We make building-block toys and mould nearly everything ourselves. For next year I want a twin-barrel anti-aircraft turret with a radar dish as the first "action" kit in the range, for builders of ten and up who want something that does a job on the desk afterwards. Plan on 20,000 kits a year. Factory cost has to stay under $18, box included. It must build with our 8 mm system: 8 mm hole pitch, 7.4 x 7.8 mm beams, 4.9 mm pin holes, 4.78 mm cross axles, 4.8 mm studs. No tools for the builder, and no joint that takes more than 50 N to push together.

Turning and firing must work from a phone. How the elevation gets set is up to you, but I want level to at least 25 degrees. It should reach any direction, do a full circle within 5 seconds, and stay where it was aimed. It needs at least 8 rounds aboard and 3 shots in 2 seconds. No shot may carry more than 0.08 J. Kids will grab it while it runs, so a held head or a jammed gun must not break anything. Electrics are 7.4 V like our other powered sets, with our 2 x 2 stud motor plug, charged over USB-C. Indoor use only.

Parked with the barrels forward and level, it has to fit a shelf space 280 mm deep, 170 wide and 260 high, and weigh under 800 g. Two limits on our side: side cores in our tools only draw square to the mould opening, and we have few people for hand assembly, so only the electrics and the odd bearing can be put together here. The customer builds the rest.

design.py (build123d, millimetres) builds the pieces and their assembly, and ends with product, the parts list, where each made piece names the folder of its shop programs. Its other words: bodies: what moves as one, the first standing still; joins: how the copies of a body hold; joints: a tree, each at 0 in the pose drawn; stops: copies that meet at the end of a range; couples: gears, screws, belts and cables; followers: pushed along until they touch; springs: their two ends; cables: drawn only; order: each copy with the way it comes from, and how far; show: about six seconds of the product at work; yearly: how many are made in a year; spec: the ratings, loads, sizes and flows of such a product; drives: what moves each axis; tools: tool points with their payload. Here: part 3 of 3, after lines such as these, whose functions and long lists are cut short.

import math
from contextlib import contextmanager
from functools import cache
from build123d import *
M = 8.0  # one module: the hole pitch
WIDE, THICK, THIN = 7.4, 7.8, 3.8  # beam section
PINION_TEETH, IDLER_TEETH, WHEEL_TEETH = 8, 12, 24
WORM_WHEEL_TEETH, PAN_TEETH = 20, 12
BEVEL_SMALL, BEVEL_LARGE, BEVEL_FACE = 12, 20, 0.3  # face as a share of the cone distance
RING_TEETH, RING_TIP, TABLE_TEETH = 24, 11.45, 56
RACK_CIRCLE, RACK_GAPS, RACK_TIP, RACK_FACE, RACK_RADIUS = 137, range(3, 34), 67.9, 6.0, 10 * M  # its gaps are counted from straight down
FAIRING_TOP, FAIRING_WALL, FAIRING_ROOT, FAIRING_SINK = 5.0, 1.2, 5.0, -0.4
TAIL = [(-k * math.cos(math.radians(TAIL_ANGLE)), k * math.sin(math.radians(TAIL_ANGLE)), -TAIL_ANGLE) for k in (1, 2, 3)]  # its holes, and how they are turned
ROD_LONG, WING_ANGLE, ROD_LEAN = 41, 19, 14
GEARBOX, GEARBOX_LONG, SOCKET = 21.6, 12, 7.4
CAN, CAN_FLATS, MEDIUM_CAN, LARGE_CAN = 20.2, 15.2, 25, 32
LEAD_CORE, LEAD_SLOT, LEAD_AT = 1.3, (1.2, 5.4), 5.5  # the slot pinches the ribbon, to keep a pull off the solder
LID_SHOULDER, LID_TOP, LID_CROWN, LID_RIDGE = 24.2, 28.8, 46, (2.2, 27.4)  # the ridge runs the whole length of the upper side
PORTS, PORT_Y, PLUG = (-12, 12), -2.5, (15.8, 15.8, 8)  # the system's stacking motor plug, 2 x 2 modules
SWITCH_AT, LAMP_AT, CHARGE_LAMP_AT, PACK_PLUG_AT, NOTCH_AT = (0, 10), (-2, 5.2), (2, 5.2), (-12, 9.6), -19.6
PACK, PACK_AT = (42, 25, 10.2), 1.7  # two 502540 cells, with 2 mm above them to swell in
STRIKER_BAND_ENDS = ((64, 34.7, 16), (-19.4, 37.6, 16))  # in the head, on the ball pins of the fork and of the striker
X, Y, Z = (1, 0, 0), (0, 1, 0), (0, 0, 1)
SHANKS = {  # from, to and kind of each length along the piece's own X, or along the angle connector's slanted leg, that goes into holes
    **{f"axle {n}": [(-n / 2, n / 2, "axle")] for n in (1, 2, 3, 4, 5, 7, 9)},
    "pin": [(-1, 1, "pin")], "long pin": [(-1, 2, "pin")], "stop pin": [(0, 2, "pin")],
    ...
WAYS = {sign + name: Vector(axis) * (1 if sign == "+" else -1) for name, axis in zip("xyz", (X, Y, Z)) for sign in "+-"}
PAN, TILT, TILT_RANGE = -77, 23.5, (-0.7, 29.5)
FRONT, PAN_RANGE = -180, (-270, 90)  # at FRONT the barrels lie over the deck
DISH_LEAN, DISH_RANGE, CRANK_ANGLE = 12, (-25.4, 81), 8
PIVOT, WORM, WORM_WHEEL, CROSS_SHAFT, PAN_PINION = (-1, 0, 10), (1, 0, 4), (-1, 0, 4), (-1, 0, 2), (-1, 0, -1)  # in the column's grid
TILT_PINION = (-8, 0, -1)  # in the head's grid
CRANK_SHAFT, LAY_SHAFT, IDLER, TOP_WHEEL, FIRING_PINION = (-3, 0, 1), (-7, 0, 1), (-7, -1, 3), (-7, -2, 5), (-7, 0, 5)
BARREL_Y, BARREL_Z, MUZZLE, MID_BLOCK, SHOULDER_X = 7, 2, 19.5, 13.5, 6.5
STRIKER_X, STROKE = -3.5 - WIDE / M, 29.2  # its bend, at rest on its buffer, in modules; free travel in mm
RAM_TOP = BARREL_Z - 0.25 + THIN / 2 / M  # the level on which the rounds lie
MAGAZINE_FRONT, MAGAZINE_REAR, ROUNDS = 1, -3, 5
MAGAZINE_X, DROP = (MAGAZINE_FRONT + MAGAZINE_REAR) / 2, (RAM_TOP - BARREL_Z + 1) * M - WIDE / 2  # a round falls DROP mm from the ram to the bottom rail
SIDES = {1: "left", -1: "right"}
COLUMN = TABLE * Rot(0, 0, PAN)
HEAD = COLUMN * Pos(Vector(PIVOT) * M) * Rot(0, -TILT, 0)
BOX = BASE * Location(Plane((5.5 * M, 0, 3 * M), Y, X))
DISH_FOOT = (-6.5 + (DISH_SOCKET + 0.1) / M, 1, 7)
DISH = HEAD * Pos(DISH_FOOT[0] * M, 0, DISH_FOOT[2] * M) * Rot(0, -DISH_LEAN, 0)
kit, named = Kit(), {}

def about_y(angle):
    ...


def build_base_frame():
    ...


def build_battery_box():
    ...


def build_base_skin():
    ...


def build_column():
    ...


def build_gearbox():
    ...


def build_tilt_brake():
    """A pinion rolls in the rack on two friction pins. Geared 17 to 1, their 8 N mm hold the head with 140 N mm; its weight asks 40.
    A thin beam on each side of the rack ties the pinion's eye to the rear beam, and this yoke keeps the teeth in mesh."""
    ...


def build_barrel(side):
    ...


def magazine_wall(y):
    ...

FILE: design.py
def build_magazine(side):
    front, rear, y = MAGAZINE_FRONT, MAGAZINE_REAR, BARREL_Y
    with kit.group("magazine", "+z", [(front, 5, 4), (rear, 5, 4)], 6):
        magazine_wall(y - 1)
        named["magazine back", side] = kit.beam("black", (rear, y, 3), (rear, y, 7), "y", "+y", (6,))
        kit.beam("black", (front, y, 3), (front, y, 7), "y", "+y")
        kit.pins("-y", (rear, y + 1, 7), kind="long axle pin", come="+y")
        with kit.group("magazine wall", "+y", [(front, y + 1, 4)]):
            magazine_wall(y + 1)
        kit.axle("yellow", (front, y - 1, 7), (front, y + 1, 7), "+y")
        kit.pins("+y", (rear, y + 1, 4), kind="ball pin")
    for k in range(1, ROUNDS + 1):  # the stack lies on the striker's ram, and the bore is empty until the striker is drawn
        with kit.on(side=side, body=SIDES[side] + (" round" if k == 1 else " stack")):
            named["round", side, k] = kit.put("white", "round", (MAGAZINE_X, y, RAM_TOP + (k - 0.5) * THICK / M), "+x", "+z", come="+z", travel=6)
    kit.extra_joins += [[named["round", side, k + 1], named["round", side, k], "rests"] for k in range(2, ROUNDS)]


# ================================================================ head: the frame of one side, layer on layer
def thin_pair(z, come):
    for k in (-0.25, 0.25):
        kit.put("orange", "thin beam 4", (-8, 5, z + k * WAYS[come].Z), "-y", "+z", come=come)


def build_lower_side():
    kit.beam("white", (-9, 5, 1), (1, 5, 1), "z", "+z", (-6,))
    kit.beam("white", (-9, 5, 0), (-7, 5, 0), "z", "-z", (-7,))
    kit.beam("white", (-5, 5, 0), (3, 5, 0), "z", "-z", (-4, 1))
    kit.beam("black", (2, 3, 1), (2, 5, 1), "z", "+z", (5,))
    kit.put("black", "short crank", (0, 4, 1), "+x", "+z", come="-z")
    kit.axle("black", (0, 4, -1), (0, 4, 2), "-z")
    kit.put("white", "shoulder beam", (0, 4, 0), "+x", y="+y", come="-z", pins=[(2, 4, 0)])
    kit.beam("white", (0, 3, 0), (3, 3, 0), "z", "-z", (2,))
    kit.put("black", "angle bracket", (0, 6, -1), "-y", y="+z", come=[(0, 0, -1.03), (0, 8, 0)])
    kit.pins("+z", (0, 3, -2), (0, 5, -2), kind="stop pin", colour="white", come="-z")
    kit.beam("white", (-6, 5, -1), (-2, 5, -1), "z", "-z", (-5, -2))
    kit.pins("+z", (-8, 5, -1), kind="long axle pin", come="-z")
    kit.beam("black", (-11, 4, 0), (-8, 4, 0), "z", "+z")
    kit.pins("+z", (-8, 4, -1), kind="long axle pin", come="-z")
    kit.beam("black", (-8, 4, 1), (-6, 4, 1), "z", "+z", (-6,))
    kit.beam("white", (-10, 4, -1), (-10, 5, -1), "z", "-z", (4,))
    kit.pins("-z", (-10, 5, 0), kind="stub pin", come="+z")
    kit.put("white", "corner tube", (-10, 5, 2), "+z", "+x", come="+z")
    kit.pins("+z", (-10, 5, 4), kind="stub pin")
    kit.pins("-z", (3, 3, 1), kind="axle pin", come="+z")
    for y in (3, 5):
        kit.round("grey", "half bush", (3, y, 0.75), "+z")
    kit.pins("+z", (3, 4, 0))
    kit.put("black", "quadrant", (3, 5, 1.25), "+x", y="-y", come="+z")
    kit.round("grey", "bush", (3, 3, 2), "+z")
    with kit.group("fork", "+z"):
        kit.put("grey", "fork", (7, 5, 2), "+x", "-y")
        for z in (1.75, 2.25):
            kit.put("black", "thin beam 3", (5, 5, z), "+x", "+z", come="-x")
        for y in (4, 5):
            kit.axle("red", (7, y, 1.5), (7, y, 2.5), "+z")
        kit.pins("-y", (8, 5, 2), kind="ball pin")
    kit.put("black", "quadrant", (3, 5, 2.75), "+x", y="-y", come="+z")
    kit.round("grey", "half bush", (3, 3, 3.25), "+z")
    kit.axle("black", (3, 5, 0), (3, 5, 3), "+z")
    kit.axle("red", (5, 5, 1.5), (5, 5, 2.5), "+z")
    kit.pins("-z", (3, 3, 4), kind="pin axle", come="+z")


def build_striker(side):
    """Two layers of thin beams. The lower one is the ram, whose leg runs between the frame's rails."""
    x, y, low, high, top = STRIKER_X, BARREL_Y, BARREL_Z - 0.25, BARREL_Z + 0.25, BARREL_Z + 1
    tail, slant = [(x + along, y - across) for along, across, _ in TAIL], Vector(TAIL[0][0], -TAIL[0][1])
    with kit.on(side=side, body=SIDES[side] + " striker"), kit.group("striker", "+z"):
        named["ram", side] = kit.put("orange", "thin angle beam", (x, y, low), "+x", y="-y")
        for at in ((x, y), (x + 1, y), (x, 5), (x, 4)):
            kit.put("red", "axle 1", (*at, BARREL_Z), "+z", "+x", come="+z")
        kit.put("orange", "thin bent beam", (x, y, high), "+x", y="-y", come="+z")
        for at in tail[::2]:
            kit.put("red", "axle 1", (*at, BARREL_Z), "+z", slant, come="+z")
        kit.put("orange", "thin beam 3", (*tail[0], low), slant, "+z", come="-z")
        kit.put("black", "thin beam 2", (x, 5, high), "+x", "+z", come="+z")
        kit.put("orange", "thin beam 4", (x - 2, 4, high), "+x", "+z", come="+z")
        kit.round("grey", "half bush", (x, 6, high), "+z")
        named["guide", side] = kit.put("black", "beam 1", (x, 6, top), "+x", "+z", come="+z", pins=[(x, 6, top)])  # three guides straddle the top rail
        kit.pins("+z", (x - 2, 4, BARREL_Z), kind="stub pin")
        kit.round("black", "beam 1", (x - 2, 4, top), "+z")
        kit.axle("red", (x + 1, 4, BARREL_Z), (x + 1, 4, top), "+z")
        kit.put("black", "cross eye", (x + 1, 4, top), "+x", "+z", come="+z")
        with kit.group("catch", "+x"):  # the crank pin draws it back and slips off under it
            named["catch", side] = kit.put("black", "cross block 2", (x + 2, 4, top), "-z", "+y")
            kit.pins("+y", (x + 2, 4, BARREL_Z), kind="ball pin")
    start, end = (Vector(p) / M for p in STRIKER_BAND_ENDS)
    named["band", side] = kit.place("", "striker band", start, end - start, y="+z")
    kit.steps.append({"put": [named["band", side]], "in_place": "tied"})  # stretched over its two ball pins


def build_upper_side(side):
    kit.pins("+z", (-9, 5, 1), kind="long pin")
    named["rear stop", side] = kit.round("white", "beam 1", (-9, 5, 2), "+z")
    kit.beam("white", (-9, 5, 3), (-1, 5, 3), "z", "+z")
    kit.beam("black", (0, 3, 3), (0, 4, 3), "z", "+z", (3,))
    for x in (1, 2):
        kit.beam("black", (x, 3, 3), (x, 5, 3), "z", "+z")
    kit.pins("+z", (0, 4, 3), kind="long pin")
    kit.put("white", "shoulder beam", (0, 4, 4), "+x", y="+y", come="+z", pins=[(2, 4, 4)])
    kit.beam("black", (0, 3, 4), (2, 3, 4), "z", "+z", (1, 2))
    kit.axle("grey", (1, 4, 0), (1, 4, 4), "+z")
    for y in (BARREL_Y - 1, BARREL_Y + 1):
        kit.axle("grey", (SHOULDER_X, y, 0), (SHOULDER_X, y, 4), "+z")
    kit.beam("grey", (-2, 5, 4), (0, 5, 4), "z", "+z", (-2, -1))
    kit.beam("grey", (0, 3, 5), (0, 5, 5), "z", "+z")
    kit.pins("-z", (0, 3, 6), (0, 5, 6), kind="stop pin", colour="grey", come="+z")
    kit.beam("black", (-9, 5, 4), (-4, 5, 4), "z", "+z", (-7, -5))
    kit.beam("grey", (-4, 4, 5), (-4, 5, 5), "z", "+z", (5,))
    kit.pins("-z", (-8, 5, 5), kind="long axle pin", come="+z")
    kit.beam("black", (-10, 4, 4), (-8, 4, 4), "z", "+z")
    kit.pins("-z", (-8, 4, 5), kind="axle pin", come="+z")
    thin_pair(5, "+z")
    kit.pins("+z", (3, 4, 4), kind="ball pin")
    build_magazine(side)
    band = kit.place("", "magazine band " + "ab"[side < 0], (0, 0, 0), (side, 0, 0), "+z")
    kit.steps.append({"put": [band], "in_place": "tied"})  # stretched over its two ball pins

# ================================================================ dish
def build_wing(side):
    for z in (-1, 1):
        with kit.on(DISH, side):
            kit.put("grey", "angle connector", (0, 2, 3 + z), "+y", y="+x", come="+z" if z > 0 else None)
        if z < 0:
            kit.pins("+z", (0, 0, -1), kind="long pin")
            kit.beam("orange", (0, 0, 0), (0, 6, 0), "z", "+z")
    for z in (-1, 1):
        hand, aim, holder = "ab"[side * z < 0], Vector(about_y(-z * ROD_LEAN)), Vector(FAIRING_SINK / M, 1, 2 * z)
        with kit.group(f"fairing {z}", "+y"):
            named["fairing", side, z] = kit.put("grey", f"fairing {hand}", (0, 1.5, z), (0, side * z, 0), "+x")
            named["rod holder", side, z] = kit.put("black", "rod holder", holder, "+y", aim, come="-y")
            kit.pins(aim, holder, kind="stud pin", colour="white", roll="+y")
            kit.put("orange", "dish rod", holder + aim * (0.5 + 2.6 / M), aim, "+y", come=aim)


def build_dish():
    with kit.group("dish", "+z"), kit.on(DISH, body="dish"):
        for side in SIDES:
            with kit.on(side=side):
                kit.put("orange", "thin beam 6", (0, 0.25, 0), "+z", "+y", come="+y")
                named["dish pin", side] = kit.pins("+y", (0, 0, 0), kind="stub pin")
            with kit.on(HEAD, side, "head"):
                named["dish foot", side] = kit.put("black", "eye axle", DISH_FOOT, "-z", y="+x", come="+y")
            for z in (2, 4) if side > 0 else ():
                kit.axle("grey", (0, -1, z), (0, 1, z), "+y")
        for side in SIDES:
            with kit.on(DISH, side), kit.group("wing", "+y"), kit.on(DISH * Pos(0, side * 2 * M, 3 * M) * Rot(0, 0, -side * WING_ANGLE), side):
                build_wing(side)


def build_head():
    with kit.on(HEAD, body="head"):
        for side in SIDES:
            with kit.on(side=side):
                kit.pins("-y", (0, 2, 0), come="+y")
                kit.put("black", "corner block", (0, 2, 0), "-x", "+z", come="+y")
        with kit.group("gearbox", "+z", [(x, y, 1) for x in (-1, -2) for y in (-2, 2)]):
            build_gearbox()
        for side in SIDES:
            with kit.on(side=side):
                build_lower_side()
                with kit.group("barrel", "+z", travel=5), kit.on(HEAD * Pos(0, side * BARREL_Y * M, BARREL_Z * M)):
                    build_barrel(side)
                build_striker(side)
                build_upper_side(side)
        kit.beam("dark", (-11, -4, -1), (-11, 4, -1), "z", "-z", (-4, 4))
        build_tilt_brake()
        kit.beam("white", (-10, -5, 5), (-10, 5, 5), "z", "+z", (-4, 4))
        with kit.group("brow", "+z"):
            kit.beam("white", (3, -3, 4), (3, 3, 4), "z")
            named["brow stop"] = [kit.put("white", "eye pin", (3, y, 3), "+z", "+x", come="-z") for y in (-1, 1)][0]
            kit.beam("black", (2, -1, 3), (2, 1, 3), "x", "-x", (-1, 1))
        kit.put("white", "brow panel", (3, 0, 5), "+y", "+z", come="+z", pins=[(3, -2, 5), (3, 2, 5)])
        build_dish()


build_base_frame()
build_column()
build_battery_box()
build_base_skin()
build_head()


@cache
def shape(kind):
    return globals()["make_" + kind.replace(" ", "_")]()


if __name__ == "__main__":
    assembly = Compound(children=[
        *[place * shape("angle bracket") for place in kit.places("Black angle bracket")],  # Black angle bracket
        *[place * shape("angle connector") for place in kit.places("Grey angle connector")],  # Grey angle connector
        *[place * shape("axle 1") for place in kit.places("Red axle 1")],  # Red axle 1
        *[place * shape("axle 2") for place in kit.places("Black axle 2")],  # Black axle 2
        *[place * shape("axle 2") for place in kit.places("Red axle 2")],  # Red axle 2
        *[place * shape("axle 3") for place in kit.places("Black axle 3")],  # Black axle 3
        *[place * shape("axle 3") for place in kit.places("Grey axle 3")],  # Grey axle 3
        *[place * shape("axle 3") for place in kit.places("White axle 3")],  # White axle 3
        *[place * shape("axle 3") for place in kit.places("Yellow axle 3")],  # Yellow axle 3
        *[place * shape("axle 4") for place in kit.places("Black axle 4")],  # Black axle 4
        *[place * shape("axle 5") for place in kit.places("Black axle 5")],  # Black axle 5
        *[place * shape("axle 5") for place in kit.places("Grey axle 5")],  # Grey axle 5
        *[place * shape("axle 7") for place in kit.places("Black axle 7")],  # Black axle 7
        *[place * shape("axle 7") for place in kit.places("White axle 7")],  # White axle 7
        *[place * shape("axle 9") for place in kit.places("Grey axle 9")],  # Grey axle 9
        *[place * shape("axle connector") for place in kit.places("White axle connector")],  # White axle connector
        *[place * shape("axle pin") for place in kit.places("Black axle pin")],  # Black axle pin
        *[place * shape("ball pin") for place in kit.places("Black ball pin")],  # Black ball pin
        *[place * shape("beam 1") for place in kit.places("Black beam 1")],  # Black beam 1
        *[place * shape("beam 1") for place in kit.places("Orange beam 1")],  # Orange beam 1
        *[place * shape("beam 1") for place in kit.places("White beam 1")],  # White beam 1
        *[place * shape("beam 11") for place in kit.places("Black beam 11")],  # Black beam 11
        *[place * shape("beam 11") for place in kit.places("White beam 11")],  # White beam 11
        *[place * shape("beam 15") for place in kit.places("Black beam 15")],  # Black beam 15
        *[place * shape("beam 15") for place in kit.places("Orange beam 15")],  # Orange beam 15
        *[place * shape("beam 2") for place in kit.places("Black beam 2")],  # Black beam 2
        *[place * shape("beam 2") for place in kit.places("Dark beam 2")],  # Dark beam 2
        *[place * shape("beam 2") for place in kit.places("Grey beam 2")],  # Grey beam 2
        *[place * shape("beam 2") for place in kit.places("White beam 2")],  # White beam 2
        *[place * shape("beam 3") for place in kit.places("Black beam 3")],  # Black beam 3
        *[place * shape("beam 3") for place in kit.places("Dark beam 3")],  # Dark beam 3
        *[place * shape("beam 3") for place in kit.places("Grey beam 3")],  # Grey beam 3
        *[place * shape("beam 3") for place in kit.places("White beam 3")],  # White beam 3
        *[place * shape("beam 4") for place in kit.places("Black beam 4")],  # Black beam 4
        *[place * shape("beam 4") for place in kit.places("White beam 4")],  # White beam 4
        *[place * shape("beam 5") for place in kit.places("Black beam 5")],  # Black beam 5
        *[place * shape("beam 5") for place in kit.places("Dark beam 5")],  # Dark beam 5
        *[place * shape("beam 5") for place in kit.places("Grey beam 5")],  # Grey beam 5
        *[place * shape("beam 5") for place in kit.places("White beam 5")],  # White beam 5
        *[place * shape("beam 6") for place in kit.places("Black beam 6")],  # Black beam 6
        *[place * shape("beam 7") for place in kit.places("Black beam 7")],  # Black beam 7
        *[place * shape("beam 7") for place in kit.places("Orange beam 7")],  # Orange beam 7
        *[place * shape("beam 7") for place in kit.places("White beam 7")],  # White beam 7
        *[place * shape("beam 9") for place in kit.places("Black beam 9")],  # Black beam 9
        *[place * shape("beam 9") for place in kit.places("Dark beam 9")],  # Dark beam 9
        *[place * shape("beam 9") for place in kit.places("Grey beam 9")],  # Grey beam 9
        *[place * shape("beam 9") for place in kit.places("White beam 9")],  # White beam 9
        *[place * shape("bevel 12") for place in kit.places("Black bevel 12")],  # Black bevel 12
        *[place * shape("bevel 20") for place in kit.places("Black bevel 20")],  # Black bevel 20
        *[place * shape("bevel 20") for place in kit.places("Grey bevel 20")],  # Grey bevel 20
        *[place * shape("box lid") for place in kit.places("Grey box lid")],  # Grey box lid
        *[place * shape("box screw") for place in kit.places("Box screw")],  # Box screw
        *[place * shape("box shell") for place in kit.places("Grey box shell")],  # Grey box shell
        *[place * shape("brow panel") for place in kit.places("White brow panel")],  # White brow panel
        *[place * shape("buffer") for place in kit.places("Black buffer")],  # Black buffer
        *[place * shape("bush") for place in kit.places("Black bush")],  # Black bush
        *[place * shape("bush") for place in kit.places("Grey bush")],  # Grey bush
        *[place * shape("corner block") for place in kit.places("Black corner block")],  # Black corner block
        *[place * shape("corner tube") for place in kit.places("White corner tube")],  # White corner tube
        *[place * shape("crank") for place in kit.places("Black crank")],  # Black crank
        *[place * shape("crank") for place in kit.places("Dark crank")],  # Dark crank
        *[place * shape("cross block 2") for place in kit.places("Black cross block 2")],  # Black cross block 2
        *[place * shape("cross block 3") for place in kit.places("Black cross block 3")],  # Black cross block 3
        *[place * shape("cross block 3") for place in kit.places("Grey cross block 3")],  # Grey cross block 3
        *[place * shape("cross eye") for place in kit.places("Black cross eye")],  # Black cross eye
        *[place * shape("curved panel") for place in kit.places("Dark curved panel")],  # Dark curved panel
        *[place * shape("curved panel") for place in kit.places("White curved panel")],  # White curved panel
        *[place * shape("deck middle") for place in kit.places("White deck middle")],  # White deck middle
        *[place * shape("dish rod") for place in kit.places("Orange dish rod")],  # Orange dish rod
        *[place * shape("eye axle") for place in kit.places("Black eye axle")],  # Black eye axle
        *[place * shape("eye pin") for place in kit.places("Black eye pin")],  # Black eye pin
        *[place * shape("eye pin") for place in kit.places("Dark eye pin")],  # Dark eye pin
        *[place * shape("eye pin") for place in kit.places("Grey eye pin")],  # Grey eye pin
        *[place * shape("eye pin") for place in kit.places("White eye pin")],  # White eye pin
        *[place * shape("fairing a") for place in kit.places("Dark fairing a")],  # Dark fairing a
        *[place * shape("fairing a") for place in kit.places("Grey fairing a")],  # Grey fairing a
        *[place * shape("fairing b") for place in kit.places("Dark fairing b")],  # Dark fairing b
        *[place * shape("fairing b") for place in kit.places("Grey fairing b")],  # Grey fairing b
        *[place * shape("fork") for place in kit.places("Grey fork")],  # Grey fork
        *[place * shape("frame") for place in kit.places("Grey frame")],  # Grey frame
        *[place * shape("gear 12") for place in kit.places("Black gear 12")],  # Black gear 12
        *[place * shape("gear 20") for place in kit.places("Black gear 20")],  # Black gear 20
        *[place * shape("gear 24") for place in kit.places("Grey gear 24")],  # Grey gear 24
        *[place * shape("gear 8") for place in kit.places("Black gear 8")],  # Black gear 8
        *[place * shape("gearbox") for place in kit.places("Large gearbox")],  # Large gearbox
        *[place * shape("gearbox") for place in kit.places("Medium gearbox")],  # Medium gearbox
        *[place * shape("gun tip") for place in kit.places("Clear gun tip")],  # Clear gun tip
        *[place * shape("h beam") for place in kit.places("White h beam")],  # White h beam
        *[place * shape("half bush") for place in kit.places("Grey half bush")],  # Grey half bush
        *[place * shape("knuckle") for place in kit.places("Grey knuckle")],  # Grey knuckle
        *[place * shape("knuckle") for place in kit.places("White knuckle")],  # White knuckle
        *[place * shape("large can") for place in kit.places("Large can")],  # Large can
        *[place * shape("large case") for place in kit.places("Grey large case")],  # Grey large case
        *[place * shape("large nose") for place in kit.places("Grey large nose")],  # Grey large nose
        *[place * shape("lead plug") for place in kit.places("Lead plug")],  # Lead plug
        *[place * shape("long angle beam") for place in kit.places("Black long angle beam")],  # Black long angle beam
        *[place * shape("long angle beam") for place in kit.places("Grey long angle beam")],  # Grey long angle beam
        *[place * shape("long axle pin") for place in kit.places("Black long axle pin")],  # Black long axle pin
        *[place * shape("long axle pin") for place in kit.places("Red long axle pin")],  # Red long axle pin
        *[place * shape("long axle pin") for place in kit.places("White long axle pin")],  # White long axle pin
        *[place * shape("long pin") for place in kit.places("Black long pin")],  # Black long pin
        *[place * shape("long taper a") for place in kit.places("Dark long taper a")],  # Dark long taper a
        *[place * shape("long taper a") for place in kit.places("White long taper a")],  # White long taper a
        *[place * shape("long taper b") for place in kit.places("Dark long taper b")],  # Dark long taper b
        *[place * shape("long taper b") for place in kit.places("White long taper b")],  # White long taper b
        *[place * shape("magazine band a") for place in kit.places("Magazine band a")],  # Magazine band a
        *[place * shape("magazine band b") for place in kit.places("Magazine band b")],  # Magazine band b
        *[place * shape("medium can") for place in kit.places("Medium can")],  # Medium can
        *[place * shape("medium case") for place in kit.places("Grey medium case")],  # Grey medium case
        *[place * shape("medium nose") for place in kit.places("Grey medium nose")],  # Grey medium nose
        *[place * shape("motor tile") for place in kit.places("White motor tile")],  # White motor tile
        *[place * shape("muzzle sleeve") for place in kit.places("Clear muzzle sleeve")],  # Clear muzzle sleeve
        *[place * shape("output socket") for place in kit.places("Large output socket")],  # Large output socket
        *[place * shape("output socket") for place in kit.places("Medium output socket")],  # Medium output socket
        *[place * shape("pack") for place in kit.places("Pack")],  # Pack
        *[place * shape("pin") for place in kit.places("Black pin")],  # Black pin
        *[place * shape("pin") for place in kit.places("Red pin")],  # Red pin
        *[place * shape("pin axle") for place in kit.places("Black pin axle")],  # Black pin axle
        *[place * shape("port socket") for place in kit.places("Port socket")],  # Port socket
        *[place * shape("quadrant") for place in kit.places("Black quadrant")],  # Black quadrant
        *[place * shape("rack") for place in kit.places("Grey rack")],  # Grey rack
        *[place * shape("receiver board") for place in kit.places("Receiver board")],  # Receiver board
        *[place * shape("rod holder") for place in kit.places("Black rod holder")],  # Black rod holder
        *[place * shape("round") for place in kit.places("White round")],  # White round
        *[place * shape("short angle beam") for place in kit.places("Black short angle beam")],  # Black short angle beam
        *[place * shape("short angle beam") for place in kit.places("Grey short angle beam")],  # Grey short angle beam
        *[place * shape("short angle beam") for place in kit.places("White short angle beam")],  # White short angle beam
        *[place * shape("short connector") for place in kit.places("Black short connector")],  # Black short connector
        *[place * shape("short crank") for place in kit.places("Black short crank")],  # Black short crank
        *[place * shape("short crank") for place in kit.places("Dark short crank")],  # Dark short crank
        *[place * shape("short taper a") for place in kit.places("Dark short taper a")],  # Dark short taper a
        *[place * shape("short taper a") for place in kit.places("White short taper a")],  # White short taper a
        *[place * shape("short taper b") for place in kit.places("Dark short taper b")],  # Dark short taper b
        *[place * shape("short taper b") for place in kit.places("White short taper b")],  # White short taper b
        *[place * shape("shoulder beam") for place in kit.places("White shoulder beam")],  # White shoulder beam
        *[place * shape("stop pin") for place in kit.places("Grey stop pin")],  # Grey stop pin
        *[place * shape("stop pin") for place in kit.places("White stop pin")],  # White stop pin
        *[place * shape("striker band") for place in kit.places("Striker band")],  # Striker band
        *[place * shape("stub pin") for place in kit.places("Black stub pin")],  # Black stub pin
        *[place * shape("stud pin") for place in kit.places("White stud pin")],  # White stud pin
        *[place * shape("thin angle beam") for place in kit.places("Orange thin angle beam")],  # Orange thin angle beam
        *[place * shape("thin beam 2") for place in kit.places("Black thin beam 2")],  # Black thin beam 2
        *[place * shape("thin beam 2") for place in kit.places("Grey thin beam 2")],  # Grey thin beam 2
        *[place * shape("thin beam 3") for place in kit.places("Black thin beam 3")],  # Black thin beam 3
        *[place * shape("thin beam 3") for place in kit.places("Orange thin beam 3")],  # Orange thin beam 3
        *[place * shape("thin beam 4") for place in kit.places("Black thin beam 4")],  # Black thin beam 4
        *[place * shape("thin beam 4") for place in kit.places("Orange thin beam 4")],  # Orange thin beam 4
        *[place * shape("thin beam 5") for place in kit.places("Grey thin beam 5")],  # Grey thin beam 5
        *[place * shape("thin beam 6") for place in kit.places("Orange thin beam 6")],  # Orange thin beam 6
        *[place * shape("thin bent beam") for place in kit.places("Orange thin bent beam")],  # Orange thin bent beam
        *[place * shape("thin post") for place in kit.places("Grey thin post")],  # Grey thin post
        *[place * shape("turntable base") for place in kit.places("Grey turntable base")],  # Grey turntable base
        *[place * shape("turntable top") for place in kit.places("Grey turntable top")],  # Grey turntable top
        *[place * shape("wedge beam") for place in kit.places("Grey wedge beam")],  # Grey wedge beam
        *[place * shape("worm") for place in kit.places("Grey worm")],  # Grey worm
    ])


# ================================================================ the product
COLOURS = {"white": "#e9ebee plastic", "grey": "#b4b7b8 plastic", "dark": "#4a4b4d plastic", "black": "#1c1c1e plastic",
           "orange": "#f39422 plastic", "red": "#d8232a plastic", "yellow": "#f0dc28 plastic", "clear": "clear"}
PAN_MOTOR = "planetary gearbox 24:1 with 0.08 N m slip clutch and 130 can motor, 7.4 V, 330 rpm, 0.7 A stalled"
FIRING_MOTOR = "planetary gearbox 24:1 with 0.08 N m slip clutch and 180 can motor, 7.4 V, 320 rpm, 1.1 A stalled"
LOOP = {"material": "silicone", "finish": "black rubber", "grams": 0.3}
BOUGHT = {
    "Medium gearbox": {"bought": PAN_MOTOR, "material": "acetal (POM)", "finish": "white plastic", "grams": 5},
    "Medium can": {"bought": PAN_MOTOR, "material": "steel", "finish": "zinc steel", "grams": 17},
    "Medium output socket": {"bought": PAN_MOTOR, "material": "acetal (POM)", "finish": COLOURS["orange"], "grams": 0.5},
    "Large gearbox": {"bought": FIRING_MOTOR, "material": "acetal (POM)", "finish": "white plastic", "grams": 5},
    "Large can": {"bought": FIRING_MOTOR, "material": "steel", "finish": "zinc steel", "grams": 32},
    "Large output socket": {"bought": FIRING_MOTOR, "material": "acetal (POM)", "finish": COLOURS["orange"], "grams": 0.5},
    "Pack": {"bought": "lithium polymer pack 2S 7.4 V 500 mAh with protection board, centre tap and 10k thermistor", "finish": "#3c6ab0 plastic", "grams": 24},
    "Box screw": {"bought": "TAPPING 2.2x9.5"},
    "Lead plug": {"bought": "stacking 2 x 2 stud plug, keyed, 4 poles, 2 A", "material": "ABS", "finish": COLOURS["grey"], "grams": 2},
    "Port socket": {"bought": "board socket for the stacking stud plug, 4 flat contacts, 2 A", "material": "PBT-GF30", "finish": COLOURS["dark"], "grams": 0.7},
    "Striker band": {"bought": "silicone elastic loop 1.3 cord x 33", **LOOP},
    "Magazine band a": {"bought": "silicone elastic loop 1.3 cord x 45", **LOOP},
    "Magazine band b": {"bought": "silicone elastic loop 1.3 cord x 45", **LOOP},
}


def material(kind):
    if kind == "turntable base":
        return "PA6"
    if kind == "buffer":
        return "TPE"
    if kind in ("muzzle sleeve", "gun tip"):
        return "PC"
    if kind in ("gear 8", "gear 12", "bevel 12", "worm", "turntable top", "motor tile") or kind in SHANKS and kind not in ("dish rod", "angle connector", "rod holder"):
        return "acetal (POM)"
    return "ABS"


def piece_entry(copy):
    kind = copy["kind"]
    if kind == "receiver board":
        return {"folder": "receiver_board", "material": "FR4", "finish": "green"}
    entry = {"folder": kind.replace(" ", "_"), "material": material(kind), "finish": COLOURS.get(copy["colour"])}
    if kind == "muzzle sleeve":
        entry["finish"] = "clear red"
    if kind in ("pin", "long pin", "stub pin"):
        entry["flexible"] = True
    return BOUGHT.get(copy["piece"]) or entry


def spot(grid, at, unit=M):
    return list((grid * Pos(Vector(at) * unit)).position)


def heading(grid, way):
    return list((grid * Pos(Vector(way))).position - grid.position)


def hinge(name, on, grid, at, axis, **more):
    return {"name": name, "type": "hinge", "on": on, "moves": more.pop("moves", name), "at": spot(grid, at), "axis": heading(grid, axis), **more}


def slide(name, on, side, x, axis, travel, **more):
    return {"name": name, "type": "slide", "on": on, "moves": name, "at": spot(HEAD, (x, side * BARREL_Y, BARREL_Z)), "axis": heading(HEAD, axis), "range": travel, **more}


def lead(cores, d, stations):
    """Cores side by side through stations of body, place in mm and the way across the lead."""
    cables = []
    for k, finish in enumerate(cores):
        points = [Vector(spot(GRIDS[body], Vector(at) + Vector(across).normalized() * d * (k - (len(cores) - 1) / 2), 1)) for body, at, across in stations]
        ways = [(points[min(i + 1, len(points) - 1)] - points[max(i - 1, 0)]).normalized() for i in range(len(points))]
        cables.append({"d": d, "finish": finish, "through": [["base" if body == "box" else body, list(p), list(w)] for (body, _, _), p, w in zip(stations, points, ways)]})
    return cables


GRIDS = {"base": Location(), "box": BOX, "column": COLUMN, "head": HEAD}
SHOT_FLIGHT = 200
STRIKERS = {side: name + " striker" for side, name in SIDES.items()}
STACKS = {side: name + " stack" for side, name in SIDES.items()}
SHOTS = {side: name + " round" for side, name in SIDES.items()}
COCKED = {1: 160, -1: 340}  # the firing shaft's angles at which a striker is fully drawn
RIBBON, PLUG_MIDDLE = ["black rubber"] * 4, LID_TOP + PLUG[2] / 2
PAN_TAGS = (M + LEAD_AT, 0, 7 * M + THICK / 2 + GEARBOX_LONG + MEDIUM_CAN + 1.3)
FIRING_TAGS = (-6 * M + THICK / 2 + GEARBOX_LONG + LARGE_CAN + 1.3, 0, 5 * M + LEAD_AT)
# Both leads hang free from plug to column, with the slack for half a turn each way looped behind the box; they are drawn through fixed points
FIRING_SLACK = [("base", (78.5, y, z), X) for y, z in ((-9, 15), (2, 12), (20, 11.5), (24.5, 7.5), (20, 3.5), (-18, 4), (-25, 11), (-26, 26))]
PAN_SLACK = [("base", at, X) for at in ((77, 17, 15.5), (80, 23, 17), (85, 26, 25), (86, 20, 31), (86, -7, 31), (86, -14, 24), (86, -7, 17),
                                        (86, 15, 17), (86, 22, 10), (86, 15, 3.5), (86, -16, 3.5), (86, -23, 10), (85, -23, 28))]
FIRING_LEAD = [("box", (PORTS[0], PORT_Y - PLUG[1] / 2, PLUG_MIDDLE), Z), *FIRING_SLACK, ("base", (79, -35, 39), (1, -0.6, 0.4)), ("base", (65, -36, 50), (0.4, -1, 0.4)),
               ("base", (46, -36, 68), (0.4, -1, 0.4)), ("column", (41, 22, 47), (1, 0.3, 0)), ("column", (38, 13, 67), (0.6, 1, 0)), ("head", (44, 14, -6), Y), ("head", (42, 15.5, 14), Y),
               ("head", (32, 16, 24.5), Y), ("head", (21, 16, 24), Y), ("head", (15, 15, 30), Y), ("head", (13, 8, 41), Y), ("head", (9, 1, 45.5), Y),
               ("head", (FIRING_TAGS[0] + 3, 0, FIRING_TAGS[2]), Y), ("head", FIRING_TAGS, Y)]
PAN_LEAD = [("box", (PORTS[1], PORT_Y - PLUG[1] / 2, PLUG_MIDDLE), Z), *PAN_SLACK, ("base", (78, -25, 40), (1, -0.4, 0.3)),
            ("base", (70, -28, 50), (0.4, -1, 0.4)), ("base", (56, -29, 69), (0.4, -1, 0.4)), ("column", (36, 33, 51), (1, 0.3, 0)), ("column", (31, 14, 78), (0.6, 1, 0)),
            ("column", (28, 2, 98), Y), ("column", (21, 0, 105), Y), ("column", (PAN_TAGS[0], 0, PAN_TAGS[2] + 4), Y), ("column", PAN_TAGS, Y)]
PACK_LEAD = [("box", at, across) for at, across in (((PACK_AT - PACK[0] / 2, 6, 12), (0, -1, 0)), ((NOTCH_AT - 2, 12, 15), X), ((NOTCH_AT, 13.2, 20), X), ((NOTCH_AT, 12, 24.5), X),
                                                    ((PACK_PLUG_AT[0] - 6, PACK_PLUG_AT[1], 24.6), Y), ((PACK_PLUG_AT[0] - 3, PACK_PLUG_AT[1], 23.6), Y))]
product = {
    "name": "Twin-barrel building block turret",
    "yearly": 20000,
    "pieces": {copy["piece"]: piece_entry(copy) for copy in kit.copies.values()},
    "bodies": {body: [name for name, copy in kit.copies.items() if copy["body"] == body] for body in dict.fromkeys(c["body"] for c in kit.copies.values())},
    "joins": kit.joins(),
    "joints": [
        # The kit has two motors, for pan and fire. The pan has no stop: its range is the slack of the leads. The elevation is set by hand.
        hinge("pan", "base", COLUMN, (0, 0, 0), Z, moves="column", range=[end - PAN for end in PAN_RANGE]),
        hinge("tilt", "column", HEAD, (0, 0, 0), (0, -1, 0), moves="head", range=[end - TILT for end in TILT_RANGE], holds_by=[named["brake pin", 1], named["brake eye", 1]]),
        hinge("tilt pinion", "head", HEAD, TILT_PINION, (0, -1, 0)),
        hinge("pan pinion", "column", COLUMN, PAN_PINION, Z),
        hinge("cross shaft", "column", COLUMN, CROSS_SHAFT, (0, -1, 0)),
        hinge("worm wheel", "column", COLUMN, WORM_WHEEL, (0, -1, 0)),
        hinge("worm", "column", COLUMN, WORM, Z),
        hinge("fire", "head", HEAD, CRANK_SHAFT, (0, -1, 0), moves="cranks"),  # it runs forward; jammed or run backward, the motor's clutch slips at 12 N on a crank pin
        *[hinge(name, "head", HEAD, at, X) for name, at in (("lay shaft", LAY_SHAFT), ("idler", IDLER), ("top wheel", TOP_WHEEL), ("firing pinion", FIRING_PINION))],
        *[slide(name, "head", side, STRIKER_X, X, [-STROKE, 0]) for side, name in STRIKERS.items()],
        *[slide(name, "head", side, MAGAZINE_X, Z, [-DROP, 0]) for side, name in STACKS.items()],
        *[slide(name, STACKS[side], side, MAGAZINE_X, X, [0, SHOT_FLIGHT], comes_out=True, after={"fire": COCKED[side]}) for side, name in SHOTS.items()],
        hinge("dish", "head", DISH, (0, 0, 0), (0, -1, 0), range=[end - DISH_LEAN for end in DISH_RANGE], holds_by=[named["dish pin", 1], named["dish foot", 1]]),
    ],
    "stops": [
        {"joint": "tilt", "at": TILT_RANGE[0] - TILT, "between": [named["brow stop"], named["pan case"]]},
        {"joint": "tilt", "at": TILT_RANGE[1] - TILT, "between": [named["tilt stop"], named["post", 1]]},
        *[{"joint": name, "at": 0, "between": [named["guide", side], named["buffer", side]]} for side, name in STRIKERS.items()],
        *[{"joint": name, "at": -STROKE, "between": [named["ram", side], named["rear stop", side]]} for side, name in STRIKERS.items()],
        *[{"joint": name, "at": -DROP, "between": [named["round", side, 1], named["rail", side, -1]]} for side, name in STACKS.items()],
        {"joint": "dish", "at": DISH_RANGE[0] - DISH_LEAN, "between": [named["fairing", 1, -1], named["magazine back", 1]]},
        {"joint": "dish", "at": DISH_RANGE[1] - DISH_LEAN, "between": [named["rod holder", -1, -1], named["top wheel gear"]]},
    ],
    "couples": [
        {"follows": "tilt pinion", "drive": "tilt", "ratio": -RACK_CIRCLE / PINION_TEETH, "between": [named["tilt pinion gear"], named["rack"]]},
        {"follows": "pan pinion", "drive": "pan", "ratio": -RING_TEETH / PINION_TEETH, "between": [named["pan pinion gear"], named["ring"]]},
        {"follows": "cross shaft", "drive": "pan pinion", "ratio": -BEVEL_SMALL / BEVEL_LARGE, "between": [named["cross bevel"], named["pan bevel"]]},
        {"follows": "worm wheel", "drive": "cross shaft", "ratio": -PAN_TEETH / WORM_WHEEL_TEETH, "between": [named["worm wheel gear"], named["cross gear"]]},
        {"follows": "worm", "drive": "worm wheel", "ratio": -WORM_WHEEL_TEETH, "between": [named["worm gear"], named["worm wheel gear"]]},
        {"follows": "lay shaft", "drive": "fire", "ratio": -BEVEL_LARGE / BEVEL_SMALL, "between": [named["bevel"], named["crown"]]},
        {"follows": "idler", "drive": "lay shaft", "ratio": -WHEEL_TEETH / IDLER_TEETH, "between": [named["idler gear"], named["lay wheel"]]},
        {"follows": "top wheel", "drive": "idler", "ratio": -IDLER_TEETH / WHEEL_TEETH, "between": [named["top wheel gear"], named["idler gear"]]},
        {"follows": "firing pinion", "drive": "top wheel", "ratio": -WHEEL_TEETH / PINION_TEETH, "between": [named["firing pinion gear"], named["top wheel gear"]]},
    ],
    "followers": [
        *[{"joint": name, "between": [named["catch", side], named["crank pin", side]], "toward": 1} for side, name in STRIKERS.items()],
        *[{"joint": name, "between": [named["round", side, 1], named["ram", side]], "toward": -1} for side, name in STACKS.items()],
    ],
    "springs": [{"copy": named["band", side], **{end: [body, spot(HEAD, (x, y * side, z), 1)] for end, body, (x, y, z) in zip(("from", "to"), ("head", name), STRIKER_BAND_ENDS)}}
                for side, name in STRIKERS.items()],
    "drives": [
        # 21.6:1 at 7% when new and 11% run in, 14 turns a minute; the turntable's friction asks 0.03 N m and the worm holds the aim.
        # Held fast, the motor's clutch slips: at 0.12 N m when new, and run in at the peak, with 17 N on the ring's teeth.
        {"joint": "pan", "by": named["worm"], "rated": 0.1, "peak": 0.2, "speed": 85},
        # 5:1 at 48%; an elastic pulls 2 to 3 N, which asks 0.09 N m with friction. Two shots a second, of 25 mm stroke and under 0.01 J. The peak is the clutch's.
        {"joint": "fire", "by": named["firing pinion"], "rated": 0.15, "peak": 0.19, "speed": 360},
    ],
    # The tool point is the left muzzle, and the payload is the ten rounds of both barrels
    "tools": [{"on": named["muzzle", 1], "at": spot(HEAD, (MUZZLE, BARREL_Y, BARREL_Z)), "payload_kg": 0.008}],
    # Rails: 7.4 V, 1.8 A peak, from the pack over its red and black leads to the receiver's J1; 3.3 V, 30 mA, from U1 behind the slide switch, for the radio.
    # Pan motor, 0.7 A stalled: resettable fuse F3, bridge U3, port J3 and its ribbon, two cores to a pole.
    # Firing motor, 1.1 A stalled: fuse F2, bridge U2, port J2 and its ribbon. The switch is the stop: without the 3.3 V rail both bridges sleep.
    # Charging: 5 V, 0.5 A, from the USB-C socket J4 to the charger U4, which gives the pack 0.3 A up to 8.4 V, balances its cells over the blue lead and reads its thermistor over the white one.
    # There is no brake, encoder or sensor.
    "cables": lead(RIBBON, LEAD_CORE, FIRING_LEAD) + lead(RIBBON, LEAD_CORE, PAN_LEAD) + lead(["white rubber", "blue rubber", "black rubber", "red rubber"], 1.0, PACK_LEAD),
    "order": kit.order,
    "show": [
        {"move": {"pan": FRONT - PAN, "tilt": TILT_RANGE[0] - TILT}, "seconds": 1.3},
        {"move": {"fire": 160}, "seconds": 0.7, "steady": True},
        {"move": {"fire": 190, "left round": SHOT_FLIGHT}, "seconds": 0.4, "steady": True},
        {"move": {"pan": 80, "tilt": TILT_RANGE[1] - TILT}, "seconds": 2.3},
        {"move": {"fire": 340}, "seconds": 0.7, "steady": True},
        {"move": {"fire": 370, "right round": SHOT_FLIGHT}, "seconds": 0.4, "steady": True},
        {"move": {"pan": 0, "tilt": 0}, "seconds": 1},
    ],
    "spec": {"grams": 700, "volts": 7.4},
}
